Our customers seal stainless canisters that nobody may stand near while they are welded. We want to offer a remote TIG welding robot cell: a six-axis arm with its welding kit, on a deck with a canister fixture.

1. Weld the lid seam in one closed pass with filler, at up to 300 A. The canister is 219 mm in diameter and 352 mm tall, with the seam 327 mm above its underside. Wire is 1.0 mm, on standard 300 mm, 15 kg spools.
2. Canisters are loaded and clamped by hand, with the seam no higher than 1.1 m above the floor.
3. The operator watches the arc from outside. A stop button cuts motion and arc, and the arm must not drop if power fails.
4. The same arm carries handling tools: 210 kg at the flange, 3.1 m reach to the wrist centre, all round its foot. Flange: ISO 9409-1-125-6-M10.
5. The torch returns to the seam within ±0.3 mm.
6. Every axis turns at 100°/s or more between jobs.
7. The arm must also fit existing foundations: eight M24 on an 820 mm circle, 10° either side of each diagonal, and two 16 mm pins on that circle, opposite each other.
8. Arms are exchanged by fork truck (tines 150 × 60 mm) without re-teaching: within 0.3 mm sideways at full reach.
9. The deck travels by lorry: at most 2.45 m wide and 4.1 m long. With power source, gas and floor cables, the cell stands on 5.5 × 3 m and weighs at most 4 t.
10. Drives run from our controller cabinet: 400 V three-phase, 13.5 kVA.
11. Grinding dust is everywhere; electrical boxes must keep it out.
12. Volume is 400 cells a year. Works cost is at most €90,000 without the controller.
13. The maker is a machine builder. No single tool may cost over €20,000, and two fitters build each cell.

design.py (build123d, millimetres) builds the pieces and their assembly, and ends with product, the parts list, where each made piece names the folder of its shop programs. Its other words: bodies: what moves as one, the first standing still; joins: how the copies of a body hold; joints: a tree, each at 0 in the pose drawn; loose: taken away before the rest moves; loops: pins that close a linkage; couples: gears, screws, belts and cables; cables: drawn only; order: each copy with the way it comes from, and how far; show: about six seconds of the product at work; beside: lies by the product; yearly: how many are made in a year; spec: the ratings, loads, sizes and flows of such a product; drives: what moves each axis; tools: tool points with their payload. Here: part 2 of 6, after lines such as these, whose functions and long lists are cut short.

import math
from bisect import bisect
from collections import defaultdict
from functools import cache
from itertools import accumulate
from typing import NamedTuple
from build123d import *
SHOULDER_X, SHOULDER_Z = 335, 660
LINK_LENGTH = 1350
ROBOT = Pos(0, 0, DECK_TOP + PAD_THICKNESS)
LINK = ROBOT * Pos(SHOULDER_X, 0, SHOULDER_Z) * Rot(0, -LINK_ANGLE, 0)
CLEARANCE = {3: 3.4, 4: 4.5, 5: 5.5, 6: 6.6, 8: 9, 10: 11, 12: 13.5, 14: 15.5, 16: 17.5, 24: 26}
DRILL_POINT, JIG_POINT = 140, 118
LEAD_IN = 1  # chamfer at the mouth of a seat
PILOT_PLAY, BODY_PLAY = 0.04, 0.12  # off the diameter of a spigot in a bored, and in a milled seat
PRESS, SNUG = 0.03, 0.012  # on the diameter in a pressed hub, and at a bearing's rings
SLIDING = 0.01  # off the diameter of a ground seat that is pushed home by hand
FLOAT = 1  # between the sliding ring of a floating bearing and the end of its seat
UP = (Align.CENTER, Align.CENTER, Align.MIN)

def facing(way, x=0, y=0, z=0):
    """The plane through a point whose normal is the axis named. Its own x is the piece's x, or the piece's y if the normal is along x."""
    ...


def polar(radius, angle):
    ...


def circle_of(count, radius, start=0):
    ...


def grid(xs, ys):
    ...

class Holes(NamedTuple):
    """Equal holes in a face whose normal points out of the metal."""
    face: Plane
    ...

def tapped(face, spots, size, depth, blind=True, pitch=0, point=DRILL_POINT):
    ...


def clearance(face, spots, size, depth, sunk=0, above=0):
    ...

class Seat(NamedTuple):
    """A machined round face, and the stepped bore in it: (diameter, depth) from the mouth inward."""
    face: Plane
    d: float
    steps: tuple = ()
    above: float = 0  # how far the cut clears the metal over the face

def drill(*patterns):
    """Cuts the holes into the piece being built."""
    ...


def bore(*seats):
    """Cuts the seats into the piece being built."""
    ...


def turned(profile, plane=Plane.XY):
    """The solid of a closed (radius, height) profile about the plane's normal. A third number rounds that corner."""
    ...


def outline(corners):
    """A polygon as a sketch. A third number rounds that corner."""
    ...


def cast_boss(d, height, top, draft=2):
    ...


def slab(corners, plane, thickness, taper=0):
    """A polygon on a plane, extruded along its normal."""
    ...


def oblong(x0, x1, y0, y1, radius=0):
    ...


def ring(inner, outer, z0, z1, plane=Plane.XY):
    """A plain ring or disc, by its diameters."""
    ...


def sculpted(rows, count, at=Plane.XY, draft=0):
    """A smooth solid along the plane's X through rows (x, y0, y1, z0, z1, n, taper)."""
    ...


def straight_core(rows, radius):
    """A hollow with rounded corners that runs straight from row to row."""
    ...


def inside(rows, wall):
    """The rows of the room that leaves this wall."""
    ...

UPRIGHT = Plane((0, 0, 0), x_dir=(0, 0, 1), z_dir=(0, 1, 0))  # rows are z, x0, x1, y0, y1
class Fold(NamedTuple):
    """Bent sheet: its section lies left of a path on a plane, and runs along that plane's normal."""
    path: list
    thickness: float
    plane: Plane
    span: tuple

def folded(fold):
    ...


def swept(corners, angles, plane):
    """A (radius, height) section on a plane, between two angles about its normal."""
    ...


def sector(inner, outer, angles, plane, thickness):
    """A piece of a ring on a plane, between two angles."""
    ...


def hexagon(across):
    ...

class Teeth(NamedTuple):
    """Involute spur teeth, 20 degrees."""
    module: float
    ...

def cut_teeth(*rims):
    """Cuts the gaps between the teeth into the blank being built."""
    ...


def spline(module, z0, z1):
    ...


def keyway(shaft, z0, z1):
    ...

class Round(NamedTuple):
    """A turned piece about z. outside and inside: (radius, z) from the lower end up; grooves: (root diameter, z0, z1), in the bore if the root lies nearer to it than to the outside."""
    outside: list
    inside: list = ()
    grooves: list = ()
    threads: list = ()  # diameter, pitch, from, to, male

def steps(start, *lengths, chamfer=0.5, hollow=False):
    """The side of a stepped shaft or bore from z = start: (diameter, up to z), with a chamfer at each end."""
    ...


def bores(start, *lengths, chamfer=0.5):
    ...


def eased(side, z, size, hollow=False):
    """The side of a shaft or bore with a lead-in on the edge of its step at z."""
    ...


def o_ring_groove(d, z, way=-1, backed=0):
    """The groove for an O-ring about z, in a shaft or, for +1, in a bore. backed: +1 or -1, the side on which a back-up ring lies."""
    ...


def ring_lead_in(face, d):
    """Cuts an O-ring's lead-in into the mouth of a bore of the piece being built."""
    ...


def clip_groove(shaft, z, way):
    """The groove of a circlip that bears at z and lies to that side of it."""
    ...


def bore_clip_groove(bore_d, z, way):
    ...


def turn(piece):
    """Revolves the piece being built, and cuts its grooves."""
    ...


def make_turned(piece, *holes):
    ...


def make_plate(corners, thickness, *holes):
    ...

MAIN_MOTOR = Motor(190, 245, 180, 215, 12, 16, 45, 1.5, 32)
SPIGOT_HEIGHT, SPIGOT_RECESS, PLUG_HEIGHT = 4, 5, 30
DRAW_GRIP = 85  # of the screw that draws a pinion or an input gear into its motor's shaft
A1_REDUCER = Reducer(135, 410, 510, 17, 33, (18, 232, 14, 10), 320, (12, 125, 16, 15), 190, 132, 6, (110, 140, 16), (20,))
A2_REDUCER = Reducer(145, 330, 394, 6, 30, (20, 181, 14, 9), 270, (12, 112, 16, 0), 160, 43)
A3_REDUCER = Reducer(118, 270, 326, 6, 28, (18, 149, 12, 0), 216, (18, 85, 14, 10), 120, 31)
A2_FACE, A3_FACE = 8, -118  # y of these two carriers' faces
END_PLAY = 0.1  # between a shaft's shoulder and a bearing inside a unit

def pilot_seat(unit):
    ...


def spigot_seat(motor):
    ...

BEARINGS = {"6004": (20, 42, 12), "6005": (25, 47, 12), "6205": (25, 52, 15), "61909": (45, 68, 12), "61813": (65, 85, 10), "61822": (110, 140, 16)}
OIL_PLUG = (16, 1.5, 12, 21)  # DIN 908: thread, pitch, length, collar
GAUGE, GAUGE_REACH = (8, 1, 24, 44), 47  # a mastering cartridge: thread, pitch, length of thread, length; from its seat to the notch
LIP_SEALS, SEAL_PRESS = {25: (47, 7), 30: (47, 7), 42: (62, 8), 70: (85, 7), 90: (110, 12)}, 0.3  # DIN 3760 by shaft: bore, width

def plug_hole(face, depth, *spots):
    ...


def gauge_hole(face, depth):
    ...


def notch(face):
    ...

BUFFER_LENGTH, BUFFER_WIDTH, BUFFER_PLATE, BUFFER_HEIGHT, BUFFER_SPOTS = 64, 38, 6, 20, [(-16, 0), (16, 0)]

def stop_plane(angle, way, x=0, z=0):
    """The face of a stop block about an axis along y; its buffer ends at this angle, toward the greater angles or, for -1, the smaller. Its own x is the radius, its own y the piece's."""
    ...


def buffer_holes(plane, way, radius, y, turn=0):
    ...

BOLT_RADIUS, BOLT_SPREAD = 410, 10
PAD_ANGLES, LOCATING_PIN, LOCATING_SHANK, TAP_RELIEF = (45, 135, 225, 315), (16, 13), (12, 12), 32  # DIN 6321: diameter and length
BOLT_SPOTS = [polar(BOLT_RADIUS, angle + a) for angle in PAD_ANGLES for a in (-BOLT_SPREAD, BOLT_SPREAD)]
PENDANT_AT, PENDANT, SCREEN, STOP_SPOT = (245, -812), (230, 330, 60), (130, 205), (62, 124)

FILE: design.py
def make_pendant():
    width, length, height = PENDANT
    with BuildPart() as pendant:
        add(slab([(-width / 2 + 45, -length / 2, 15), (width / 2 - 45, -length / 2, 15), (width / 2, -length / 2 + 50, 20), (width / 2, length / 2, 40), (-width / 2, length / 2, 40), (-width / 2, -length / 2 + 50, 20)], Plane.XY, height, 8))
        add(slab(oblong(-SCREEN[0] / 2 - 1.5, SCREEN[0] / 2 + 1.5, -SCREEN[1] / 2 - 16.5, SCREEN[1] / 2 - 13.5), facing("+Z", z=height - 2), 2), mode=Mode.SUBTRACT)
        with Locations(*[(-84, -108 + 20 * k, height) for k in range(10) if k != 4]):
            Cylinder(6, 2, align=UP)
        with Locations(*[(84, -108 + 20 * k, height) for k in range(8)]):
            Box(22, 13, 2, align=UP)
        add([ring(0, 56, -20, 26, facing("+X", width / 2, 70, 32)), ring(0, 26, 0, 4, facing("+Z", *STOP_SPOT, height)), ring(0, 20, 0, 6, facing("+Z", 14, 134, height))])  # mouse, stop button's collar, key switch
        add([slab(oblong(12, 16, 124, 144), Plane.XY.offset(height), 16), slab(oblong(-62, -22, 122, 136, 4), Plane.XY.offset(height), 3)])
        add(sector(24, 33, (-30, 120), facing("+Z", *STOP_SPOT, height - 4), 16))  # the stop button's guard
        guard = facing("-Y", -50, -length / 2, 20)
        add([ring(0, 13, -20, 50, guard), *[ring(0, 22 - k, 9 * k - 3, 9 * k + 3, guard) for k in range(6)]])
        for side in (-1, 1):  # the hand straps
            strap = [(100, -104), (134, -70, 30), (134, 0, 30), (100, 34), (100, 28), (130, -2, 26), (130, -68, 26), (100, -98)]
            add(slab([(side * x, *rest) for x, *rest in strap], Plane.XY.offset(14), 28))
    return pendant.part


def make_stop_button():
    return make_turned(Round([(11, 0), (11, 4), (20, 6), (20, 13), (14, 17)]))


# ---------------------------------------------------------------- base
FOOTPRINT, FOOT_HEIGHT, BASE_TOP, BASE_CEILING, RELIEF, RELIEF_WIDTH = 754, 28, 245, 213, 6, 400
BASE_ROWS = [(20, -338, 338, -338, 338, 2.7, 0), (34, -326, 326, -326, 326, 2.7, 0), (62, -292, 292, -292, 292, 2.6, 0), (105, -258, 258, -258, 258, 2.3, 0),
             (160, -238, 238, -238, 238, 2.05, 0), (215, -227, 227, -227, 227, 2, 0), (BASE_TOP, -218, 218, -218, 218, 2, 0)]
BASE_ROOM = [(-10, -306, 306, -306, 306, 2.7, 0), (24, -298, 298, -298, 298, 2.7, 0), (56, -272, 272, -272, 272, 2.6, 0), (100, -242, 242, -242, 242, 2.3, 0),
             (158, -221, 221, -221, 221, 2.05, 0), (BASE_CEILING, -208, 208, -208, 208, 2, 0)]
FOOT_QUARTER = [(352, 130, 80), (FOOTPRINT / 2, 200, 40), (FOOTPRINT / 2, 262, 30), (262, FOOTPRINT / 2, 30), (85, FOOTPRINT / 2, 30), (50, 352, 20)]
FOOT_HALF = [*FOOT_QUARTER, *[(-x, y, r) for x, y, r in FOOT_QUARTER[::-1]]]
FOOT_OUTLINE = [*FOOT_HALF, *[(x, -y, r) for x, y, r in FOOT_HALF[::-1]]]
SNOUT_X, SNOUT, DUCT = -354, (250, 205), (150, 160)  # width and height
FORK_PAD_Z, FORK_X, FORK_THICKNESS, FORK_SCREW_Y = 52, (200, -100), 8, 345
FORK_FOLD = Fold([(-95, 0), (0, 0), (0, 186)], FORK_THICKNESS, facing("-Y"), (-485, 485))
FORK_OUTLINE = [(305, -1), (400, -1), (400, 60, 12), (485, 60, 16), (485, 186, 16), (244, 186, 16), (244, 60, 16), (305, 60, 12)]
FORK_WINDOW, FORK_SCREWS = oblong(272, 457, 85, 161, 10), (-72, -40)
CABLE_TUBE, TUBE_SEAT, TUBE_BORE, TUBE_TOP, TUBE_RING_Z = 90, 92, 80, 470, 228
FOUNDATION_HOLES = Holes(facing("+Z", z=FOOT_HEIGHT), BOLT_SPOTS, CLEARANCE[24], FOOT_HEIGHT, sink=(50, 1, 8))
BASE_PIN_HOLES = Holes(facing("-Z"), circle_of(2, BOLT_RADIUS, -PAD_ANGLES[1]), LOCATING_PIN[0], LOCATING_PIN[1] + 2, reamed=True)
BASE_SEAT = Seat(facing("+Z", z=BASE_TOP), 436, [pilot_seat(A1_REDUCER), (TUBE_SEAT, BASE_TOP - BASE_CEILING + 1)])
BASE_CARRIER_HOLES = clearance(facing("-Z", z=BASE_CEILING), A1_REDUCER.carrier_spots, 16, BASE_TOP - BASE_CEILING, 2, 2)
BASE_TUBE_HOLES = tapped(facing("-Z", z=BASE_CEILING), circle_of(4, 58, 45), 6, 12, point=JIG_POINT)
BASE_FORK_HOLES = tapped(facing("+Z", z=FORK_PAD_Z), [(x + dx, y) for x in FORK_X for dx in FORK_SCREWS for y in (-FORK_SCREW_Y, FORK_SCREW_Y)], 12, FORK_PAD_Z - RELIEF, False)
TUBE_FLANGE = (TUBE_SEAT + 0.3, 138, 6)  # bore, outside, thickness
TUBE_PROFILE = Round(eased(steps(BASE_CEILING - 8, (TUBE_SEAT + PRESS, BASE_TOP - 5), (CABLE_TUBE, TUBE_TOP), chamfer=1), BASE_TOP - 5, (TUBE_SEAT + PRESS - CABLE_TUBE) / 2), bores(BASE_CEILING - 8, (TUBE_BORE, TUBE_TOP), chamfer=1),
                     [o_ring_groove(TUBE_SEAT, TUBE_RING_Z)])
TUBE_HOLES = clearance(facing("+Z", z=TUBE_FLANGE[2]), BASE_TUBE_HOLES.spots, 6, TUBE_FLANGE[2])
# the oil of A1 drains from under the carrier
DRAIN_Z, DRAIN_RADIUS, DRAIN_MOUTH = 229, 58, 225
BASE_DRAIN_WAYS = [Holes(facing("+Y", 0, DRAIN_MOUTH, DRAIN_Z), [(0, 0)], OIL_PLUG[0] - OIL_PLUG[1], DRAIN_MOUTH - DRAIN_RADIUS, blind=True, point=JIG_POINT),
                   Holes(BASE_SEAT.face, [(0, DRAIN_RADIUS)], 12, BASE_TOP - DRAIN_Z, blind=True, point=JIG_POINT)]
BASE_PLUG_HOLE = plug_hole(BASE_DRAIN_WAYS[0].face, 18)

# The trailing stop of A1 slides in PTFE-lined bushes on two rails, between two ears that are cast on the snout. The column's lug pushes it against the rings at either end,
# 2 degrees beyond the range; at the drive's peak torque they bear 43 kN, or 21 MPa. It would lock from a friction of 0.55, and has 0.1
STOP_X, STOP_Z, STOP_TRAVEL, STOP_DEPTH, STOP_LENGTH, STOP_HEIGHT = -306, 252, 90, 90, 80, 48
STOP_NOSE, STOP_NOSE_HEIGHT = [(43, -14.5, 3), (43, 14.5, 3), (-5, 20, 3), (-5, -20, 3)], 22  # its flanks lie flat on the lug's at the ends of the travel
RAIL, RAIL_PLAY, RAIL_SPOTS, RAIL_BUSH, RAIL_BUFFER = 25, 0.06, (-23, 23), (28, 25), (44, 15)  # the last two: outside, length
STOP_EAR_INSIDE = STOP_TRAVEL + STOP_LENGTH / 2 + RAIL_BUFFER[1]
STOP_EAR_OUTSIDE, STOP_EAR_TOP = STOP_EAR_INSIDE + 35, STOP_Z + STOP_HEIGHT / 2
STOP_EAR = [(100, 105), (STOP_EAR_OUTSIDE, 195, 30), (STOP_EAR_OUTSIDE, STOP_EAR_TOP, 4), (STOP_EAR_INSIDE, STOP_EAR_TOP, 4), (STOP_EAR_INSIDE, 220, 12), (100, 195)]
BASE_RAIL_HOLES = [Holes(facing(way, STOP_X, y, STOP_Z), [(x, 0) for x in RAIL_SPOTS], RAIL, STOP_EAR_OUTSIDE - STOP_EAR_INSIDE, reamed=True) for way, y in (("+Y", STOP_EAR_OUTSIDE), ("-Y", -STOP_EAR_OUTSIDE))]
RAIL_CLIP_Z = STOP_EAR_OUTSIDE + 0.5
STOP_RAIL = Round(steps(-RAIL_CLIP_Z - 5, (RAIL - RAIL_PLAY, RAIL_CLIP_Z + 5), chamfer=1), grooves=[clip_groove(RAIL, way * RAIL_CLIP_Z, way) for way in (-1, 1)])
STOP_BORES = Holes(facing("+Y", 0, STOP_LENGTH / 2), [(x, 0) for x in RAIL_SPOTS], RAIL_BUSH[0], STOP_LENGTH, reamed=True)
# A1's gauge has a bracket of its own in the casting, which no stop loads
A1_GAUGE, A1_GAUGE_Z, GAUGE_BOSS = (293, 140), BASE_TOP + A1_REDUCER.flange_to + 2 - GAUGE_REACH, 11  # radius and angle
A1_GAUGE_BRACKET = [(205, A1_GAUGE_Z - 35), (A1_GAUGE[0] - 15, A1_GAUGE_Z), *[(A1_GAUGE[0] + 13, A1_GAUGE_Z + z, 2) for z in (0, GAUGE_BOSS)], (205, A1_GAUGE_Z + GAUGE_BOSS)]
A1_GAUGE_HOLE = gauge_hole(facing("-Z", *polar(*A1_GAUGE), A1_GAUGE_Z), GAUGE_BOSS)

CASE_WALL, CASE_FLOOR, CASE_CORNER, CASE_DRAFT, HOOD_SHEET, FOAM, FOAM_SQUEEZED = 10, 8, 18, 2, 3, 3, 2
POST, POST_TOP, GROMMET_FLANGE = 10, CASE_FLOOR + 6, 3


class Case(NamedTuple):
    """A dust-tight box on a wall at z = 0: a cast tray, and a flat hood on a foam gasket. Its cables come in through a grommet that has a hole for each."""
    width: float
    height: float
    depth: float
    wall_spots: list
    entry: tuple  # x, y, diameter
    cables: list  # from the entry's middle: x, y, diameter
    openings: list = ()  # in the hood: x, y, diameter
    posts: list = ()
    earth: list = ()

    @property
    def rim(self):
        return self.depth - HOOD_SHEET - FOAM_SQUEEZED

    def edge(self, inset=0):
        return oblong(inset - self.width / 2, self.width / 2 - inset, inset - self.height / 2, self.height / 2 - inset, CASE_CORNER - inset)

    @property
    def lid_spots(self):
        x, y = (self.width - CASE_WALL) / 2, (self.height - CASE_WALL) / 2
        return [*grid((-0.8 * x, 0, 0.8 * x), (-y, y)), *grid((-x, x), (-0.4 * y, 0.4 * y))]

    @property
    def wall_holes(self):
        return clearance(facing("+Z", z=CASE_FLOOR), self.wall_spots, 6, CASE_FLOOR)

    @property
    def earth_holes(self):
        return clearance(facing("+Z", z=CASE_FLOOR), self.earth, 8, CASE_FLOOR)

    @property
    def post_holes(self):
        return tapped(facing("+Z", z=POST_TOP), self.posts, 3, 6, point=JIG_POINT)

    @property
    def rim_holes(self):
        return tapped(facing("+Z", z=self.rim), self.lid_spots, 4, 9, point=JIG_POINT)

    @property
    def tray_holes(self):
        return [holes for holes in (self.wall_holes, self.earth_holes, self.post_holes, self.rim_holes) if holes.spots]

    @property
    def lid_holes(self):
        return clearance(facing("+Z", z=self.depth), self.lid_spots, 4, HOOD_SHEET)


SOCKETS = {"Motor socket": (-32, -45, 50), "Data socket": (34, -45, 32)}
POWER_CABLES = [(*polar(18, 60 * k), d) for k, d in enumerate((13, 13, 11, 10, 10, 10))]  # A1 to A6
TOOL_LEADS, DATA_CABLE = [(*polar(30, 90 * k + 30), 7) for k in range(4)], (0, 0, 9)
CONNECTOR_BOX = Case(320, 240, 120, grid((-100, 100), (-85, 30)), (0, -45, 84), [*POWER_CABLES, *TOOL_LEADS, DATA_CABLE], list(SOCKETS.values()), earth=[(-100, -35)])
CONNECTOR_FACE = Plane((SNOUT_X, 0, 150), x_dir=(0, -1, 0), z_dir=(-1, 0, 0))
BASE_EARTH_HOLE = tapped(CONNECTOR_FACE, CONNECTOR_BOX.earth, 8, 18, point=JIG_POINT)  # the tray is free of paint round it
BASE_BOX_HOLES = tapped(CONNECTOR_FACE, CONNECTOR_BOX.wall_spots, 6, 14, point=JIG_POINT)


@cache
def base_skin():
    with BuildPart(mode=Mode.PRIVATE) as skin:
        add(sculpted(BASE_ROWS, 12, UPRIGHT))
        add(slab(FOOT_OUTLINE, Plane.XY, FOOT_HEIGHT, 2))
        add(slab(oblong(SNOUT_X, -180, -SNOUT[0] / 2, SNOUT[0] / 2, 14), Plane.XY, SNOUT[1]))
        for x, y in grid((-150, 150), (-1, 1)):
            add(slab(oblong(x - 54, x + 54, *sorted((y * 285, y * 372)), 14), Plane.XY.offset(10), FORK_PAD_Z - 10, 3))
        add([slab([(side * y, *rest) for y, *rest in STOP_EAR], facing("+X", STOP_X - STOP_DEPTH / 2), STOP_DEPTH) for side in (-1, 1)])
        add(slab(A1_GAUGE_BRACKET, facing("-Y", 0, 12), 24).rotate(Axis.Z, A1_GAUGE[1]))
    return skin.part.solid()


@cache
def base_room():
    with BuildPart(mode=Mode.PRIVATE) as room:
        add(sculpted(BASE_ROOM, 10, UPRIGHT))
        add(slab(oblong(-DUCT[0] / 2, DUCT[0] / 2, 45, DUCT[1], 20), facing("+X", SNOUT_X - 30), 240))
        add([slab(oblong(-a, a, -b, b), facing("-Z", z=RELIEF), RELIEF + 10) for a, b in ((RELIEF_WIDTH / 2, 400), (400, RELIEF_WIDTH / 2 - 30))])
    return room.part.solid()


def make_base():
    with BuildPart() as base:
        add(base_skin())
        add(base_room(), mode=Mode.SUBTRACT)
        bore(BASE_SEAT)
        ring_lead_in(BASE_TUBE_HOLES.face, TUBE_SEAT)
        drill(FOUNDATION_HOLES, BASE_CARRIER_HOLES, BASE_TUBE_HOLES, BASE_FORK_HOLES, BASE_BOX_HOLES, BASE_EARTH_HOLE, BASE_PIN_HOLES, *BASE_RAIL_HOLES, A1_GAUGE_HOLE, *BASE_DRAIN_WAYS, BASE_PLUG_HOLE)
    return base.part


def make_trailing_stop():
    with BuildPart() as stop:
        Box(STOP_DEPTH, STOP_LENGTH, STOP_HEIGHT)
        add(slab(STOP_NOSE, Plane.XY.offset(STOP_HEIGHT / 2), STOP_NOSE_HEIGHT))
        drill(STOP_BORES)
        chamfer(stop.edges().filter_by(GeomType.CIRCLE).filter_by(lambda edge: edge.radius > RAIL / 2), LEAD_IN)
    return stop.part


def fork_holes(side):
    return clearance(facing("+Z", z=FORK_THICKNESS), [(x, side * FORK_SCREW_Y) for x in FORK_SCREWS], 12, FORK_THICKNESS)


def make_fork_slot(side):
    with BuildPart() as slot:
        add(folded(FORK_FOLD))
        add(slab(FORK_OUTLINE, facing("+X", -100), 110), mode=Mode.INTERSECT)
        add(slab(FORK_WINDOW, facing("+X", -20), 30), mode=Mode.SUBTRACT)
        drill(fork_holes(1))
        if side < 0:
            mirror(about=Plane.XZ, mode=Mode.REPLACE)
    return slot.part


def tray_casting(case, stock=0):
    """The tray as cast, with so much to be machined off its back, rim and posts."""
    flare, mouth = stock * math.tan(math.radians(CASE_DRAFT)), facing("-Z", z=case.rim + stock)
    with BuildPart(mode=Mode.PRIVATE) as tray:
        add(slab(case.edge(-flare), mouth, case.rim + 2 * stock, CASE_DRAFT))
        add(slab(case.edge(CASE_WALL - flare), mouth, case.rim + stock - CASE_FLOOR, CASE_DRAFT), mode=Mode.SUBTRACT)
        fillet(tray.faces().filter_by(Plane.XY).sort_by(Axis.Z)[1].edges(), 3)
        for x, y in case.posts:
            add(turned([(0, CASE_FLOOR), (POST / 2 + 0.5, CASE_FLOOR), (POST / 2, POST_TOP + stock), (0, POST_TOP + stock)], facing("+Z", x, y)))
    return tray.part.solid()


def make_tray(case):
    with BuildPart() as tray:
        add(tray_casting(case))
        drill(Holes(facing("+Z", z=CASE_FLOOR), [case.entry[:2]], case.entry[2], CASE_FLOOR), *case.tray_holes)
    return tray.part


def make_hood(case):
    face = facing("+Z", z=HOOD_SHEET)
    return make_plate(case.edge(), HOOD_SHEET, case.lid_holes._replace(face=face), *[Holes(face, [(x, y)], d + 0.5, HOOD_SHEET) for x, y, d in case.openings])


def make_box_gasket(case):
    with BuildPart() as gasket:
        with BuildSketch():
            add(outline(case.edge()))
            add(outline(case.edge(CASE_WALL)), mode=Mode.SUBTRACT)
        extrude(amount=FOAM)
        drill(clearance(facing("+Z", z=FOAM), case.lid_spots, 4, FOAM))
    return gasket.part


def make_grommet(case):
    d, top = case.entry[2], CASE_FLOOR + GROMMET_FLANGE
    return make_turned(Round(steps(0, (d + 2.8, CASE_FLOOR), (d + 4, top))), *[Holes(facing("+Z", z=top), [(x, y)], size, top) for x, y, size in case.cables])


def make_socket(thread):
    """A keyed panel socket; its flange bears on z = 0."""
    with BuildPart() as socket:
        turn(Round(steps(-18, (thread, 0), (thread + 12, 4), (thread - 2, 30)), bores(-18, (0, 12), (thread - 8, 30))))
        add(slab(oblong(thread / 2 - 7, thread / 2 - 3, -1.5, 1.5), Plane.XY.offset(12), 16))
    return socket.part


def make_socket_nut(thread):
    with BuildPart() as nut:
        add(slab(hexagon(thread + 8), facing("-Z"), 5))
        Hole(thread / 2)
    return nut.part


# ---------------------------------------------------------------- rotating column
RING, RING_FOOT, RING_SHOULDER = 510, BASE_TOP + A1_REDUCER.flange_to, 397
RING_POCKET = (36, 223, RING_FOOT + 20, RING_FOOT + 57)  # width, inner radius, floor, roof
FLOOR_Z, PAD_Z = 440, 455
RING_SIDE = [(0, RING_FOOT), (RING / 2, RING_FOOT), (RING / 2, RING_SHOULDER, 8), (235, 412), (165, 436), (0, 436)]
BOWL_ROWS = [(400, -225, 205, -168, 186, 2.3, 0), (450, -350, 178, -149, 178, 2.8, 0), (520, -462, 130, -146, 168, 3.2, 0), (595, -548, 102, -145, 158, 3.5, 0), (668, -578, 98, -145, 152, 3.5, 0)]
BOWL_ROOM = [(FLOOR_Z, -290, 150, -128, 158, 2.8, 0), (520, -428, 110, -130, 151, 3.2, 0), (595, -526, 86, -129, 142, 3.5, 0), (690, -566, 82, -129, 135, 3.5, 0)]
PIER_ROWS = [(385, 0, 225, 16, 190, 2.6, 0), (415, 20, 385, 16, 170, 3.5, 0), (470, 40, 425, 16, 148, 4, 0), (570, 55, 430, 16, 128, 4, 0), (680, 70, 390, 16, 113, 4, 0), (785, 160, 350, 22, 104, 4, 0)]
PIER_ROOM = [(FLOOR_Z + 4, 30, 370, 50, 140, 4, 0), (500, 30, 385, 50, 122, 4, 0), (590, 40, 380, 50, 106, 4, 0)]
BARREL, BARREL_FROM, BARREL_TO, CUP, MOTOR_FACE = 424, A2_FACE + 4, 118, 360, 44
SHOULDER = facing("+Y", SHOULDER_X, 0, SHOULDER_Z)
STOP_LUG, STOP_LUG_Z = [(240, -48), (312, -30, 8), (312, 30, 8), (240, 48)], RING_FOOT + 2
A1_WHEEL, A1_PINION = Teeth(2.5, 117, 390, 412), Teeth(2.5, 17, 388, 414)
A1_MOTOR_X = -A1_WHEEL.radius - A1_PINION.radius
GEAR_BEARING_Z, GEAR_ROOM = 420, (318, 428)
PIVOT_X, PIVOT_Z, PIVOT_FACE, PIVOT_SHANK, PIVOT_DEPTH = -535, 605, -185, 38, 70
PIVOT_BOSS = [(0, 0), (34, 0), (38, -18), (52, -40), (52, -110), (44, -160), (44, -310, 8), (0, -310)]  # it goes on across the bowl as a tube, so that both walls take the balancer's pull
PIVOT_CORE = [(0, -95), (28, -95, 16), (28, -320), (0, -320)]
A2_STOP_RADIUS, A2_STOP_Y, A2_STOP_THICKNESS = 241, -38, 80  # the middle of a buffer
A2_STOPS = [(stop_plane(angle, way, SHOULDER_X, SHOULDER_Z), way) for angle, way in ((-65, 1), (154, -1))]
A2_STOP_INNER, A2_STOP_OUTER, A2_STOP_END = A2_STOP_RADIUS - BUFFER_WIDTH / 2, A2_STOP_RADIUS + BUFFER_WIDTH / 2, A2_STOP_Y - BUFFER_LENGTH / 2
A2_STOP_BLOCK = [(170, BARREL_FROM + 4), (A2_STOP_INNER, BARREL_FROM + 4, 6), (A2_STOP_INNER, A2_STOP_END), (A2_STOP_OUTER + 2, A2_STOP_END, 2), (A2_STOP_OUTER + 2, 55, 30), (170, 110)]  # radius and y
A2_LUG_FACE = A2_STOP_Y + BUFFER_LENGTH / 2
SPINDLE_ROOM = 78  # the upper block keeps so far from A1, for the tool that bores the seal's seat
A2_GAUGE = (A2_STOP_RADIUS, 120)  # radius and angle, at which the link arm stands when it is mastered
HOLDER_ANGLE, HOLDER_Z, HOLDER_RADIUS, HOLDER_TURN = 231.5, 351, 422, 116.5  # where the conduit starts
HOLDER_LUG, HOLDER_LUG_HEIGHT, HOLDER_FACE = oblong(240, 296, -40, 40, 10), 20, Plane(Pos(0, 0, HOLDER_Z) * Rot(0, 0, HOLDER_ANGLE))
SEAL_DEPTH = 14  # the floor of an input gear's lip seal
HARNESS_WINDOW, WINDOW_LINER = (0, 488, 70), (60, 26, 122)  # x, z, diameter; bore, length, and how far from the middle it begins
BOARD, BOARD_POSTS, BOARD_WINDOW = (170, 96), grid((-80, 0, 80), (-43, 43)), 40
RESOLVER_PLUGS, SUPPLY_PLUG, PLUG_TOP = [(x, 41) for x in (-63, -40, -17, 17, 40, 63)], (-74, -10), POST_TOP + 8
RESOLVER_CABLES = [(*polar(12, angle), 7) for angle in (180, 120, 240, 300, 60, 0)]
CONVERTER_WAY, CONVERTER_PAD = 50, 36
BOARD_HOLES = clearance(facing("+Z", z=1.6), BOARD_POSTS, 3, 1.6)
CONVERTER_BOX = Case(230, 130, 75, grid((-94, 94), (-18, 18)), (0, 0, 44), [*RESOLVER_CABLES, DATA_CABLE], posts=BOARD_POSTS)
CONVERTER_FACE = Plane((-240, 172, 595), x_dir=(-1, 0, 0), z_dir=(0, 1, 0))
COLUMN_A1_SEAT = Seat(facing("-Z", z=RING_FOOT), RING, [(A1_REDUCER.body, 24)])
COLUMN_BEARING_SEAT = Seat(facing("-Z", z=GEAR_BEARING_Z), 164, [(BEARINGS["61822"][1] + 2 * SLIDING, BEARINGS["61822"][2] + FLOAT), (128, 19)])  # H7: the outer ring, whose load stands still, slides in and floats
COLUMN_SEAL_SEAT = Seat(facing("+Z", z=PAD_Z), 136, [(110, 12), (96, 20)])
COLUMN_A1_MOTOR_SEAT = Seat(facing("+Z", A1_MOTOR_X, 0, PAD_Z), 200, [spigot_seat(MAIN_MOTOR), (60, 72)])
COLUMN_A2_SEAT = Seat(facing("-Y", SHOULDER_X, A2_FACE, SHOULDER_Z), 280, [pilot_seat(A2_REDUCER)])
COLUMN_A2_MOTOR_SEAT = Seat(SHOULDER.offset(MOTOR_FACE), 290, [spigot_seat(MAIN_MOTOR), (LIP_SEALS[42][0], SEAL_DEPTH), (52, MOTOR_FACE - A2_FACE)], 6)
COLUMN_RING_HOLES = tapped(facing("-Z", z=RING_FOOT), A1_REDUCER.case_spots, 14, RING_POCKET[2] - RING_FOOT, False)
COLUMN_A1_MOTOR_HOLES = tapped(COLUMN_A1_MOTOR_SEAT.face, MAIN_MOTOR.spots(), 12, 17, point=JIG_POINT)
COLUMN_A2_MOTOR_HOLES = tapped(COLUMN_A2_MOTOR_SEAT.face, MAIN_MOTOR.spots(), 12, 22, point=JIG_POINT)
COLUMN_CARRIER_HOLES = clearance(COLUMN_A2_MOTOR_SEAT.face, A2_REDUCER.carrier_spots, 16, MOTOR_FACE - A2_FACE, 17)
COLUMN_PIVOT_HOLE = Holes(facing("-Y", PIVOT_X, PIVOT_FACE, PIVOT_Z), [(0, 0)], PIVOT_SHANK, PIVOT_DEPTH + 2, reamed=True)
COLUMN_BUFFER_HOLES = [buffer_holes(plane, way, A2_STOP_RADIUS, A2_STOP_Y, 90) for plane, way in A2_STOPS]
COLUMN_WEEP_HOLE = Holes(COLUMN_A2_MOTOR_SEAT.face, [polar(MAIN_MOTOR.square / 2, 75)], 14, SPIGOT_RECESS)  # what passes the lip seal runs out under the motor's flange
COLUMN_BOX_HOLES = tapped(CONVERTER_FACE, CONVERTER_BOX.wall_spots, 6, 14, point=JIG_POINT)
COLUMN_PLUG_HOLE = plug_hole(facing("+Z", z=PAD_Z), PAD_Z - GEAR_ROOM[1], (0, -100))
DRAIN_HOLES = Holes(facing("+Z", z=620), grid((-320, -420), (-70, 70)), 7, 220)
DRAIN_SUMP, DRAIN_SUMP_FLOORS = 20, (460, 453, 517, 511)  # each drain is drilled from the level floor of a sump that is cast into the bowl
COLUMN_HOLDER_HOLES = tapped(HOLDER_FACE.reverse(), [(277, -24), (277, 24)], 10, HOLDER_LUG_HEIGHT, False)
A1_NOTCH = notch(facing("-Z", A1_GAUGE[0], 0, STOP_LUG_Z))
A2_GAUGE_HOLE = gauge_hole(facing("+Y", SHOULDER_X + polar(*A2_GAUGE)[0], A2_LUG_FACE + GAUGE_REACH, SHOULDER_Z + polar(*A2_GAUGE)[1]), GAUGE_BOSS)
A1_PAD = oblong(A1_MOTOR_X - 102, A1_MOTOR_X + 102, -102, 102, 14)
COLUMN_SEATS = [COLUMN_A1_SEAT, COLUMN_BEARING_SEAT, COLUMN_SEAL_SEAT, COLUMN_A1_MOTOR_SEAT, COLUMN_A2_SEAT, COLUMN_A2_MOTOR_SEAT]


@cache
def column_casting():
    """The column as cast, with the faces that are machined at their finished size."""
    width, inner, floor, roof = RING_POCKET
    with BuildPart(mode=Mode.PRIVATE) as column:
        add(turned(RING_SIDE))
        add(sculpted(BOWL_ROWS, 9, UPRIGHT))
        add(sculpted(PIER_ROWS, 12, UPRIGHT))
        add(turned([(0, A2_FACE), (COLUMN_A2_SEAT.d / 2, A2_FACE), (COLUMN_A2_SEAT.d / 2 + 4, BARREL_FROM), (BARREL / 2, BARREL_FROM, 5), (BARREL / 2, BARREL_TO, 14), (0, BARREL_TO)], SHOULDER))
        add(slab(oblong(150, BARREL / 2 + 3, -5, 88, 8), SHOULDER.offset(BARREL_FROM + 8), BARREL_TO - BARREL_FROM - 14))
        add([slab(A2_STOP_BLOCK, plane, -way * A2_STOP_THICKNESS) - slab(oblong(0, SPINDLE_ROOM, -BARREL, BARREL), Plane.XY, 2 * SHOULDER_Z) for plane, way in A2_STOPS])
        add(sculpted(BOWL_ROOM, 9, UPRIGHT), mode=Mode.SUBTRACT)
        add([ring(0, DRAIN_SUMP, 0, DRAIN_SUMP, facing("+Z", *spot, z)) for spot, z in zip(DRAIN_HOLES.spots, DRAIN_SUMP_FLOORS)], mode=Mode.SUBTRACT)
        add(sculpted(PIER_ROOM, 6, UPRIGHT), mode=Mode.SUBTRACT)
        add(turned([(0, MOTOR_FACE + 4), (CUP / 2, MOTOR_FACE + 4, 12), (CUP / 2, 220), (0, 220)], SHOULDER), mode=Mode.SUBTRACT)
        add(slab(A1_PAD, Plane.XY.offset(FLOOR_Z - 10), PAD_Z - FLOOR_Z + 10))
        add([ring(0, COLUMN_SEAL_SEAT.d + 14, FLOOR_Z - 10, PAD_Z), ring(0, 40, FLOOR_Z - 10, PAD_Z, facing("+Z", *COLUMN_PLUG_HOLE.spots[0]))])
        add(turned(PIVOT_BOSS, COLUMN_PIVOT_HOLE.face))
        add(turned(PIVOT_CORE, COLUMN_PIVOT_HOLE.face), mode=Mode.SUBTRACT)
        add(slab(oblong(-115, 115, -42, 42, 10), CONVERTER_FACE.offset(-CONVERTER_PAD), CONVERTER_PAD))
        add([slab(STOP_LUG, Plane.XY.offset(STOP_LUG_Z), 16), slab(HOLDER_LUG, HOLDER_FACE, HOLDER_LUG_HEIGHT)])
        add(slab(oblong(BARREL / 2 - 12, A2_GAUGE[0] + 13, -12, 12, 8), Plane(SHOULDER.offset(A2_LUG_FACE + GAUGE_REACH).location * Rot(0, 0, -A2_GAUGE[1])), -GAUGE_BOSS))
        add(turned([(0, RING_FOOT - 5), (A1_REDUCER.body / 2 - 4, RING_FOOT - 5), (A1_REDUCER.body / 2 - 4, RING_FOOT + 20), (A1_REDUCER.body / 2 + 4, RING_FOOT + 20), (A1_REDUCER.body / 2 + 4, 386, 4),
                    (GEAR_ROOM[0] / 2 + 36, 392), (GEAR_ROOM[0] / 2, 418), (105, GEAR_ROOM[1]), (COLUMN_BEARING_SEAT.d / 2 + 2, GEAR_ROOM[1]), (COLUMN_BEARING_SEAT.d / 2, GEAR_BEARING_Z), (0, GEAR_BEARING_Z)]), mode=Mode.SUBTRACT)
        pocket = slab(oblong(inner, RING / 2 + 10, -width / 2, width / 2, 6), Plane.XY.offset(floor), roof - floor)
        add([pocket.rotate(Axis.Z, math.degrees(math.atan2(y, x))) for x, y in A1_REDUCER.case_spots], mode=Mode.SUBTRACT)
        add([ring(0, HARNESS_WINDOW[2], 90, 230, facing("-Y", HARNESS_WINDOW[0], 0, HARNESS_WINDOW[1])), ring(0, CONVERTER_WAY, -60, 10, CONVERTER_FACE)], mode=Mode.SUBTRACT)
    return column.part.solid()


def make_column():
    with BuildPart() as column:
        add(column_casting())
        bore(*COLUMN_SEATS)
        drill(COLUMN_RING_HOLES, COLUMN_A1_MOTOR_HOLES, COLUMN_A2_MOTOR_HOLES, COLUMN_CARRIER_HOLES, COLUMN_PIVOT_HOLE, *COLUMN_BUFFER_HOLES, COLUMN_BOX_HOLES, COLUMN_PLUG_HOLE, DRAIN_HOLES,
              COLUMN_WEEP_HOLE, COLUMN_HOLDER_HOLES, A1_NOTCH, A2_GAUGE_HOLE)
    return column.part


# The A1 gear stage, in the column's coordinates. Its teeth are cut last, in steel that is sold hardened and tempered, so that no quench moves them; their flanks bear 560 MPa at rated torque
SLEEVE_BORE = CABLE_TUBE + 6
CENTRE_GEAR = Round(steps(A1_WHEEL.z0, (2 * A1_WHEEL.tip, A1_WHEEL.z1), (118, GEAR_BEARING_Z), (110 + SNUG, GEAR_BEARING_Z + 16)), bores(A1_WHEEL.z0, (104, A1_WHEEL.z0 + 5), (SLEEVE_BORE, GEAR_BEARING_Z + 16)))
CENTRE_GEAR_HOLES = clearance(facing("+Z", z=A1_WHEEL.z1), circle_of(6, 96), 8, A1_WHEEL.z1 - A1_WHEEL.z0)
A1_JOURNAL_TOP = BASE_TOP + A1_REDUCER.journals_at[0] + A1_REDUCER.journal[2]  # this bearing carries the centre gear, and the one in the column steadies it
A1_INPUT = Round(steps(BASE_TOP + 20, (A1_REDUCER.journal[0], A1_JOURNAL_TOP + END_PLAY), (118, A1_JOURNAL_TOP + 2), (A1_REDUCER.bore - 1, A1_WHEEL.z0 - 9), (212, A1_WHEEL.z0), (104 - PILOT_PLAY, A1_WHEEL.z0 + 4)),
                 bores(BASE_TOP + 20, (SLEEVE_BORE, A1_WHEEL.z0 + 4)))
A1_INPUT_HOLES = tapped(facing("+Z", z=A1_WHEEL.z0), CENTRE_GEAR_HOLES.spots, 8, 9, False)
A1_SHOULDER = PAD_Z - SPIGOT_HEIGHT
A1_SPLINE = spline(MAIN_MOTOR.spline, A1_SHOULDER + 14, A1_SHOULDER + MAIN_MOTOR.socket_depth - 1)
A1_PINION_SHAFT = Round(steps(A1_PINION.z0, (2 * A1_PINION.tip, A1_PINION.z1), (35, A1_SHOULDER), (2 * A1_SPLINE.tip, A1_SPLINE.z1)), grooves=[(20, A1_SHOULDER, A1_SPLINE.z0)])
A1_PINION_HOLE = clearance(facing("-Z", z=A1_PINION.z0), [(0, 0)], 8, A1_SPLINE.z1 - A1_PINION.z0, A1_SPLINE.z1 - A1_PINION.z0 - DRAW_GRIP)


def make_gear(piece, teeth, *holes, keyed=0):
    with BuildPart() as gear:
        turn(piece)
        cut_teeth(teeth)
        if keyed:
            keyway(keyed, piece.outside[0][1], piece.outside[-1][1])
        drill(*holes)
    return gear.part


def make_a1_pinion():
    with BuildPart() as pinion:
        turn(A1_PINION_SHAFT)
        cut_teeth(A1_PINION, A1_SPLINE)
        drill(A1_PINION_HOLE)
    return pinion.part


def make_board():
    return make_plate(oblong(-BOARD[0] / 2, BOARD[0] / 2, -BOARD[1] / 2, BOARD[1] / 2), 1.6, BOARD_HOLES, Holes(BOARD_HOLES.face, [(0, 0)], BOARD_WINDOW, 1.6))


# ---------------------------------------------------------------- link arm: A2 is its origin, A3 lies along x, its outer side is -y
A2_HUB_FACE, A3_HUB_FACE = A2_FACE - A2_REDUCER.flange_to, A3_FACE - A3_REDUCER.flange_to
A2_HUB, A3_HUB, LINK_WALL = 430, 336, 13
LINK_ROWS = [(-186, -170, -95, -45, 45, 3, 0), (-172, -196, -75, -100, 100, 3.2, 0.12), (-130, -232, -62, -152, 152, 3.8, 0.2), (-65, -272, -58, -190, 190, 4.6, 0.24),
             (0, -298, -58, -201, 201, 5.5, 0.25), (100, -318, -60, -188, 188, 6.5, 0.24), (200, -328, -84, -160, 160, 7, 0.2), (300, -332, -118, -136, 136, 7, 0.16),
             (450, -335, -156, -116, 116, 7, 0.1), (700, -338, -176, -104, 104, 7, 0.08), (1000, -338, -182, -98, 98, 7, 0.08), (1150, -338, -180, -108, 108, 7, 0.14),
             (1250, -335, -176, -136, 136, 6, 0.2), (1350, -328, -176, -154, 154, 5, 0.2), (1435, -312, -178, -130, 130, 4.2, 0.18), (1484, -288, -184, -78, 78, 3.4, 0.12),
             (1498, -265, -196, -34, 34, 3, 0)]

A2_HUB_SIDE = [(0, -A2_HUB_FACE), (A2_HUB / 2, -A2_HUB_FACE), (A2_HUB / 2, 80, 200), (196, 176, 40), (140, 206), (0, 206)]
A3_HUB_SIDE = [(0, -A3_HUB_FACE), (A3_HUB / 2, -A3_HUB_FACE), (A3_HUB / 2, 205, 120), (156, 262, 20), (120, 272), (0, 272)]
SEAT_DEPTH, POCKET_ROOM, POCKET_FLOOR = 24, 5, 14  # a reducer's pilot; cast room round and wall behind its body
A2_FLOOR, A3_FLOOR = (face - unit.length - POCKET_ROOM - POCKET_FLOOR for face, unit in ((A2_FACE, A2_REDUCER), (A3_FACE, A3_REDUCER)))
LOWER_SCOOP = [(-158, -105, 55), (-18, -160, 55), (-18, 128, 45), (-158, 78, 55)]
UPPER_SCOOP = [(LINK_LENGTH - 95, -55, 40), (LINK_LENGTH + 105, -85, 70), (LINK_LENGTH + 105, 100, 70), (LINK_LENGTH - 95, 80, 40)]
CORE_HOLE_X, CORE_HOLE = 980, 60
LINK_CORE = [(3, 6, 64), (6, 12, 32), (12, 13, 45)]  # from row, to row, and the radius of its corners
BALANCER_Y, BALANCER_ARM, PIN, SLOT_WIDTH, SLOT_FLOOR, EAR_FACE = -210, 200, 40, 56, 150, -278
EAR = [(-45, 100), (190, 100), (38, BALANCER_ARM + 45, 42), (-48, BALANCER_ARM + 45, 42)]
PIN_END_Y, PIN_SCREWS = -145, [(34, -12), (34, -36)]
# the stop lugs: from and to, in degrees from the link's length
A2_LUGS, A2_RAMP_END, A3_LUG = {(-68, -56): -A2_STOP_END, (-12, 12): 110}, -24, (160, 207)
A2_LUG_SECTION = [(200, 4 - A2_HUB_FACE), (A2_STOP_INNER, 4 - A2_HUB_FACE), (A2_STOP_INNER, -A2_LUG_FACE), (A2_STOP_OUTER, -A2_LUG_FACE, 3)]
A3_STOP_RADIUS, A3_STOP_Y = 206, -154  # the middle of a buffer
A3_STOP_INNER, A3_STOP_OUTER, A3_LUG_FACE = A3_STOP_RADIUS - BUFFER_LENGTH / 2, A3_STOP_RADIUS + BUFFER_LENGTH / 2, A3_STOP_Y + BUFFER_WIDTH / 2
A3_LUG_SECTION = [(160, 4 - A3_HUB_FACE), (A3_STOP_INNER + 1, 4 - A3_HUB_FACE), (A3_STOP_INNER + 1, -A3_LUG_FACE), (A3_STOP_OUTER - 14, -A3_LUG_FACE), (A3_STOP_OUTER, 7 - A3_LUG_FACE), (A3_STOP_OUTER, 200, 6), (160, 200)]
CLAMP_SPOTS, CLAMP_SCREWS, CLAMP_FACE = [(270, -15), (1135, 58)], (-27, 27), -342
HARNESS_SCREWS = [(0, -36), (0, 36)]  # beside the bundle, where it can't chafe on their heads
HARNESS_BOSSES = [facing("-Y", -58, A2_FLOOR - 35, -50), facing("-Y", LINK_LENGTH - 45, A3_FLOOR - 10, 10)]  # the harness is clamped near each axis, where turning pulls on it least
A3_GAUGE, A3_ZERO = (185, -55), 110  # radius and angle on the forearm; the link's angle from the forearm when it is mastered
HUB_PAD, HUB_PAD_ANGLE = oblong(-7, 7, 110, 150, 2), -144
DRUM_BOSSES, DRUM_BOSS, DRUM_FACE = grid((605, 860), (-35, 25)), 40, -367
LINK_SEATS = [Seat(facing("+Y", 0, A2_HUB_FACE), A2_HUB, [(A2_REDUCER.body, SEAT_DEPTH)]),
              Seat(facing("+Y", LINK_LENGTH, A3_HUB_FACE), A3_HUB, [(A3_REDUCER.body, SEAT_DEPTH)])]
LINK_CASE_HOLES = [tapped(seat.face, unit.case_spots, unit.case_screws[2], 28, point=JIG_POINT) for seat, unit in zip(LINK_SEATS, (A2_REDUCER, A3_REDUCER))]
LINK_PIN_HOLE = Holes(facing("-Y", 0, EAR_FACE), [(0, BALANCER_ARM)], PIN, PIN_END_Y - EAR_FACE + 0.1, blind=True, reamed=True, point=JIG_POINT)
LINK_PIN_HOLES = tapped(facing("-Y", 0, EAR_FACE), [(x, BALANCER_ARM + z) for x, z in PIN_SCREWS], 8, 16, point=JIG_POINT)
LINK_CLAMP_HOLES = tapped(facing("-Y", 0, CLAMP_FACE), [(x + dx, z) for x, z in CLAMP_SPOTS for dx in CLAMP_SCREWS], 8, 28, False)
LINK_DRUM_HOLES = tapped(facing("-Y", 0, DRUM_FACE), DRUM_BOSSES, 12, 44, False)
LINK_DRAIN_HOLES = Holes(facing("-Y", 0, DRUM_FACE), [*DRUM_BOSSES, *LINK_CLAMP_HOLES.spots[1:]], 6.8, -DRUM_FACE - 60)
LINK_PLUG_HOLES = [plug_hole(facing("-Y", 0, A2_FLOOR), POCKET_FLOOR, (-120, 55), (-55, -115)), plug_hole(facing("-Y", LINK_LENGTH, A3_FLOOR), POCKET_FLOOR, (0, 70), (55, -35))]  # to fill and to drain
LINK_HARNESS_HOLES = [tapped(face, HARNESS_SCREWS, 8, 14, point=JIG_POINT) for face in HARNESS_BOSSES]
LINK_NOTCHES = [notch(facing("+Y", x + u, face, v)) for x, face, (u, v) in ((0, A2_LUG_FACE, (A2_GAUGE[0], 0)), (LINK_LENGTH, A3_LUG_FACE, polar(A3_GAUGE[0], A3_GAUGE[1] - A3_ZERO)))]
HUB_DIMPLES = [Holes(Plane((u, A2_HUB_FACE - 22, v), z_dir=(u, 0, v)), [(0, 0)], 8, 0.8, blind=True, point=JIG_POINT) for u, v in (polar(A2_HUB / 2 + 1, angle) for angle in range(-156, -83, 12))]


@cache
def link_skin():
    with BuildPart(mode=Mode.PRIVATE) as skin:
        add(sculpted(LINK_ROWS, 40, draft=1.5))
        add(turned(A2_HUB_SIDE, facing("-Y")))
        add(turned(A3_HUB_SIDE, facing("-Y", LINK_LENGTH)))
        add(slab(EAR, facing("-Y", 0, BALANCER_Y - SLOT_WIDTH / 2 + 4), BALANCER_Y - SLOT_WIDTH / 2 + 4 - EAR_FACE))
        add(turned(oblong(0, 44, 120, -BALANCER_Y - SLOT_WIDTH / 2 + 4), facing("-Y", 0, 0, BALANCER_ARM)))
        add([swept([*A2_LUG_SECTION, (A2_STOP_OUTER, back), (200, back)], angles, facing("-Y")) for angles, back in A2_LUGS.items()])
        (_, peak), back = next(iter(A2_LUGS.items()))
        add(slab([polar(190, peak - 1), polar(A2_STOP_OUTER - 1, peak - 1), polar(A2_HUB / 2 - 3, A2_RAMP_END), polar(190, A2_RAMP_END)], facing("-Y", 0, A2_HUB_FACE - 4), back + A2_HUB_FACE - 4))
        add(swept(A3_LUG_SECTION, A3_LUG, facing("-Y", LINK_LENGTH)))
        for x, z in DRUM_BOSSES:
            add(cast_boss(DRUM_BOSS, 38, facing("-Y", x, DRUM_FACE, z)))
        for x, z in CLAMP_SPOTS:
            add(slab(oblong(x - 40, x + 40, z - 16, z + 16, 15), facing("-Y", 0, CLAMP_FACE + 26), 26))
        add(slab(HUB_PAD, Plane(Rot(0, -HUB_PAD_ANGLE, 0) * Plane((A2_HUB / 2 - 20, 0, 0), x_dir=(0, 0, 1), z_dir=(1, 0, 0)).location), 17))
        drill(*HUB_DIMPLES)
    return skin.part.solid()


def link_pockets():
    """The cast rooms of the two reducers."""
    return [turned([(0, -20), (seat.steps[0][0] / 2 - 4, -20), (seat.steps[0][0] / 2 - 4, SEAT_DEPTH - 4), (unit.body / 2 + POCKET_ROOM, SEAT_DEPTH - 4),
                    (unit.body / 2 + POCKET_ROOM, unit.length - unit.flange_to + POCKET_ROOM, 4), (0, unit.length - unit.flange_to + POCKET_ROOM)], seat.face.reverse())
            for seat, unit in zip(LINK_SEATS, (A2_REDUCER, A3_REDUCER))]


@cache
def link_room():
    """The cable way through the beam, with its two scoops."""
    with BuildPart(mode=Mode.PRIVATE) as room:
        for first, last, radius in LINK_CORE:
            add(straight_core(inside(LINK_ROWS, LINK_WALL)[first:last + 1], radius))
        add(ring(0, A2_HUB - 26, 0, -A2_FLOOR + 4, facing("-Y")), mode=Mode.SUBTRACT)
        add(ring(0, A3_HUB - 14, 0, -A3_FLOOR + 4, facing("-Y", LINK_LENGTH)), mode=Mode.SUBTRACT)
        add(slab(oblong(-250, 225, SLOT_FLOOR - LINK_WALL, 300), facing("-Y"), 400), mode=Mode.SUBTRACT)
        add(slab(LOWER_SCOOP, facing("-Y", 0, A2_FLOOR), 360 + A2_FLOOR))
        add(slab(UPPER_SCOOP, facing("-Y", 0, A3_FLOOR), 360 + A3_FLOOR))
        for face, floor in zip(HARNESS_BOSSES, (A2_FLOOR, A3_FLOOR)):
            add([cast_boss(22, floor - face.origin.Y, Plane(face.location * Pos(*spot))) for spot in HARNESS_SCREWS], mode=Mode.SUBTRACT)
        add(ring(0, CORE_HOLE, 140, 230, facing("-Y", CORE_HOLE_X)))
    return room.part.solid()


def link_slot():
    """Room for the balancer's rod end."""
    return slab([(-240, SLOT_FLOOR), (120, SLOT_FLOOR, 60), (230, 260), (-240, 260)], facing("-Y", 0, BALANCER_Y + SLOT_WIDTH / 2), SLOT_WIDTH)


def make_link_arm():
    with BuildPart() as link:
        add(link_skin())
        add([link_room(), link_slot(), *link_pockets()], mode=Mode.SUBTRACT)
        bore(*LINK_SEATS)
        drill(*LINK_CASE_HOLES, LINK_PIN_HOLE, LINK_PIN_HOLES, LINK_CLAMP_HOLES, LINK_DRUM_HOLES, LINK_DRAIN_HOLES, *LINK_PLUG_HOLES, *LINK_HARNESS_HOLES, *LINK_NOTCHES)
    return link.part


# ---------------------------------------------------------------- balancer: along z from its rear pivot
# Oil on the rod's side pulls with 30 kN at 130 bar while the link arm is upright, and with 38 kN at 166 bar while it lies level: 7.3 kN m about A2. The stroke takes
# the gas from 2.5 to 2.0 l (it is charged to 115 bar); a fast one reaches 193 bar, or 219 with the gas at 50 C: two thirds of the 330 at which the bursting disc opens.
# Piston, gland and rod eye are screwed home with thread locker.
PIVOT = ROBOT * Pos(PIVOT_X, BALANCER_Y, PIVOT_Z)
ROD_PIN = LINK * Pos(0, BALANCER_Y, BALANCER_ARM)
BALANCER_LENGTH = (ROD_PIN.position - PIVOT.position).length
BALANCER = Plane(PIVOT.position, x_dir=(ROD_PIN.position - PIVOT.position).cross(Vector(0, 1, 0)), z_dir=ROD_PIN.position - PIVOT.position).location
EYE, EYE_WIDTH, EYE_FLAT = 96, 48, 42
EYE_BORE, EYE_BALL, EYE_INNER, EYE_OUTER = 62, 53, 28, 22  # spherical plain bearing GE 40, ISO 12240-1: outside, sphere, and the widths of its rings
EYE_SHOULDER, EYE_CLIP_Z = (EYE_WIDTH - EYE_OUTER) / 2, (EYE_WIDTH + EYE_OUTER) / 2
EYE_SPACERS = {"Pivot spacer": PIVOT_FACE - BALANCER_Y - EYE_INNER / 2, "Rod eye spacer": (SLOT_WIDTH - 2 - EYE_INNER) / 2}
BARREL_OD, BARREL_BORE, ROD, GLAND_THREAD, ROD_THREAD = 80, 63, 32, 70, 24
CAP_TOP, BARREL_TOP, GLAND_FOOT, PORT_Z = 58, 385, 345, 336
PORT_BORE, SEAL_BORE_END, SEAL_LEAD_IN = 65, 327, 4  # the ports lie in a length that is wider than the piston's seal, which meets its bore on a cone of 14 degrees
WELD_LAND, WELD_BEVEL = 1, 30  # eye and barrel are butt-welded through the whole wall, in a V, on the eye's spigot
WELD_RISE = round(((BARREL_OD - BARREL_BORE) / 2 - WELD_LAND) * math.tan(math.radians(WELD_BEVEL)), 1)
PISTON_LENGTH, PISTON_THREAD, ROD_LENGTH, ROD_END_SHANK, ROD_THREAD_LENGTH = 40, 28, 545, 90, 34
PISTON_RING_Z, GLAND_RING_Z, GUIDE_GAP = 34, GLAND_FOOT + 4, 0.6  # the O-rings, where nothing slides; on the diameter between steel and steel
GLAND_RING_GROOVE, PISTON_RING_GROOVE = o_ring_groove(PORT_BORE, GLAND_RING_Z, backed=1), o_ring_groove(ROD, PISTON_RING_Z, 1, backed=-1)
BACK_UP_RINGS = {"Cylinder back-up ring": (GLAND_RING_GROOVE[0], PORT_BORE), "Rod back-up ring": (ROD, PISTON_RING_GROOVE[0])}  # on the air's side of each, so that the oil can't press it into the gap
# what slides, in grooves to ISO 7425 and 6195: the ring's bore and outside, the groove's root and width, and where its grooves begin
PISTON_SEALS = {"Piston seal": (52, BARREL_BORE + 1.3, 52, 4.2, [18]), "Piston guide band": (60, BARREL_BORE - 0.04, 60, 5.6, [4, 30])}
ROD_SEALS = {"Rod seal": (ROD - 1.2, 42.7, 42.7, 4.2, [GLAND_FOOT + 20]), "Rod guide band": (ROD + 0.04, 35, 35, 9.7, [GLAND_FOOT + 3, GLAND_FOOT + 32]), "Rod wiper": (ROD - 1, 40, 40, 5, [GLAND_FOOT + 47])}
PISTON_GROOVES, ROD_GROOVES = ([(root, z, z + width) for _, _, root, width, starts in seals.values() for z in starts] for seals in (PISTON_SEALS, ROD_SEALS))
STUD_END, PIN_PRESS = 12, 0.04  # DIN 3852-E, with its seal
ROD_FOOT = BALANCER_LENGTH - ROD_END_SHANK + ROD_THREAD_LENGTH - ROD_LENGTH
ACCUMULATOR, ACCUMULATOR_X, ACCUMULATOR_THREAD, MANIFOLD_END, MANIFOLD_THICKNESS = (114, 220), 105, 18, 140, 32
EYE_NECK, EYE_SHOULDER_Y = BARREL_OD / 2 + 1, EYE_FLAT - 1  # the cap is turned a little way past its flats
EYE_OUTLINE = [(-EYE_NECK, EYE_FLAT), (-EYE_NECK, 26, 12), (-EYE / 2, 8, 20), (-EYE / 2, -EYE / 2, EYE / 2 - 0.5), (EYE / 2, -EYE / 2, EYE / 2 - 0.5), (EYE / 2, 8, 20), (EYE_NECK, 26, 12), (EYE_NECK, EYE_FLAT)]
ROD_EYE = [(-20, -ROD_END_SHANK), (20, -ROD_END_SHANK), (42, -12, 20), (42, 42, 41.5), (-42, 42, 41.5), (-42, -12, 20)]
ROD_EYE_HOLE = tapped(facing("-Y", 0, -ROD_END_SHANK, EYE_WIDTH / 2), [(0, 0)], ROD_THREAD, ROD_THREAD_LENGTH + 4, pitch=2, point=JIG_POINT)
EYE_SEAT = Seat(facing("+Z", z=EYE_WIDTH), 0, [(EYE_BORE - SNUG, EYE_WIDTH - EYE_SHOULDER), (EYE_BORE - 6, EYE_WIDTH)])
EYE_GROOVE = bore_clip_groove(EYE_BORE, EYE_CLIP_Z, 1)
EYE_AXIS, EYE_SPIGOT, SPIGOT_END = facing("+Y", z=EYE_WIDTH / 2), BARREL_BORE - 0.1, CAP_TOP + 8  # the rear eye is one piece with the barrel's cap
EYE_CAP = [(BARREL_OD / 2, EYE_FLAT), (BARREL_OD / 2, CAP_TOP - WELD_RISE), (BARREL_BORE / 2 + WELD_LAND, CAP_TOP), (EYE_SPIGOT / 2, CAP_TOP), (EYE_SPIGOT / 2, SPIGOT_END - 1), (EYE_SPIGOT / 2 - 1, SPIGOT_END)]
# the air behind the piston breathes, and weeping oil drains, through the eye's underside, 16 from the weld
VENT_X, VENT_Y, BREATHER = -24, 35, (8, 1, 7)  # thread, pitch, length of thread
EYE_VENT = Holes(EYE_AXIS.offset(SPIGOT_END), [(VENT_X, 0)], 4, SPIGOT_END - VENT_Y, blind=True, point=JIG_POINT)
EYE_BREATHER_HOLE = tapped(facing("-X", -EYE_NECK, VENT_Y, EYE_WIDTH / 2), [(0, 0)], BREATHER[0], EYE_NECK + VENT_X - 3, pitch=BREATHER[1], point=JIG_POINT)
BALANCER_BARREL = Round([(BARREL_BORE / 2 + WELD_LAND, CAP_TOP), (BARREL_OD / 2, CAP_TOP + WELD_RISE), (BARREL_OD / 2, BARREL_TOP - 1), (BARREL_OD / 2 - 1, BARREL_TOP)],
                        [(BARREL_BORE / 2, CAP_TOP), (BARREL_BORE / 2, SEAL_BORE_END), (PORT_BORE / 2, SEAL_BORE_END + SEAL_LEAD_IN), (PORT_BORE / 2, BARREL_TOP - 32), (GLAND_THREAD / 2 - 1, BARREL_TOP - 28),
                         (GLAND_THREAD / 2, BARREL_TOP - 28), (GLAND_THREAD / 2, BARREL_TOP)], threads=[(GLAND_THREAD, 2, BARREL_TOP, BARREL_TOP - 24, False)])
BARREL_PORTS = [Holes(facing(way, x, 0, PORT_Z), [(0, 0)], 8, 10) for way, x in (("+X", BARREL_OD / 2), ("-X", -BARREL_OD / 2))]
GLAND = Round(steps(GLAND_FOOT, (PORT_BORE - 0.06, BARREL_TOP - 24), (GLAND_THREAD, BARREL_TOP), (BARREL_OD, BARREL_TOP + 15)), bores(GLAND_FOOT, (ROD + GUIDE_GAP, BARREL_TOP + 15)),
              [GLAND_RING_GROOVE, (GLAND_THREAD - 3, BARREL_TOP - 4, BARREL_TOP), *ROD_GROOVES],
              [(GLAND_THREAD, 2, BARREL_TOP - 24, BARREL_TOP - 4, True)])
GLAND_PIN_HOLES = Holes(facing("+Z", z=BARREL_TOP + 15), circle_of(2, 30), 6, 8, blind=True, point=JIG_POINT)
PISTON = Round(steps(0, (BARREL_BORE - GUIDE_GAP, PISTON_LENGTH)), bores(0, (ROD_THREAD, PISTON_THREAD), (ROD + 0.06, PISTON_LENGTH), chamfer=0),
               [*PISTON_GROOVES, PISTON_RING_GROOVE], [(ROD_THREAD, 2, PISTON_THREAD, 0, False)])
PISTON_ROD = Round(eased(eased(steps(0, (ROD_THREAD, PISTON_THREAD), (ROD, ROD_LENGTH - ROD_THREAD_LENGTH), (ROD_THREAD, ROD_LENGTH), chamfer=1.5), PISTON_THREAD, 1.2), ROD_LENGTH - ROD_THREAD_LENGTH, 1.2),
                   grooves=[(ROD_THREAD - 3, PISTON_THREAD - 4, PISTON_THREAD), (ROD_THREAD - 3, ROD_LENGTH - ROD_THREAD_LENGTH, ROD_LENGTH - ROD_THREAD_LENGTH + 4)],
                   threads=[(ROD_THREAD, 2, 0, PISTON_THREAD - 4, True), (ROD_THREAD, 2, ROD_LENGTH, ROD_LENGTH - ROD_THREAD_LENGTH + 4, True)])
MANIFOLD = [(-MANIFOLD_END, -20, 5), (0, -54, 140), (MANIFOLD_END, -20, 5), (MANIFOLD_END, 20, 5), (0, 54, 140), (-MANIFOLD_END, 20, 5)]
MANIFOLD_SEAT = Seat(facing("+Z", z=MANIFOLD_THICKNESS), 0, [(BARREL_OD + 0.2, MANIFOLD_THICKNESS)])
MANIFOLD_ENDS = [facing(way, x, 0, MANIFOLD_THICKNESS / 2) for way, x in (("+X", MANIFOLD_END), ("-X", -MANIFOLD_END))]
MANIFOLD_WAYS = [Holes(face, [(0, 0)], 8, MANIFOLD_END - BARREL_OD / 2 + 1) for face in MANIFOLD_ENDS]
MANIFOLD_MOUTHS = [tapped(face, [(0, 0)], 12, STUD_END + 2.5, pitch=1.5, point=JIG_POINT) for face in MANIFOLD_ENDS]
MANIFOLD_PORTS = tapped(facing("-Z"), [(-ACCUMULATOR_X, 0), (ACCUMULATOR_X, 0)], ACCUMULATOR_THREAD, STUD_END + 2.5, pitch=1.5, point=JIG_POINT)
MANIFOLD_DISC_PORT = tapped(facing("+Z", z=MANIFOLD_THICKNESS), [(-70, 0)], 12, STUD_END + 2.5, pitch=1.5, point=JIG_POINT)
PIVOT_END = 2 * (PIVOT_FACE - BALANCER_Y)
PIVOT_PIN = Round(steps(-PIVOT_DEPTH, (PIVOT_SHANK + PIN_PRESS, 0), (PIN - PILOT_PLAY, PIVOT_END), chamfer=1))
PIVOT_PIN_HOLES = tapped(facing("+Z", z=PIVOT_END), circle_of(2, 11, 90), 8, 16, point=JIG_POINT)
END_PLATE = Round(steps(0, (62, 8), chamfer=1))
END_PLATE_HOLES = clearance(facing("+Z", z=8), PIVOT_PIN_HOLES.spots, 8, 8)
LINK_PIN = Round(steps(EAR_FACE - PIN_END_Y, (PIN - PILOT_PLAY, 0), (PIN - 12, 6), chamfer=1))
LINK_PIN_HEXAGON = (24, 0, 6)  # the keeper holds it against turning
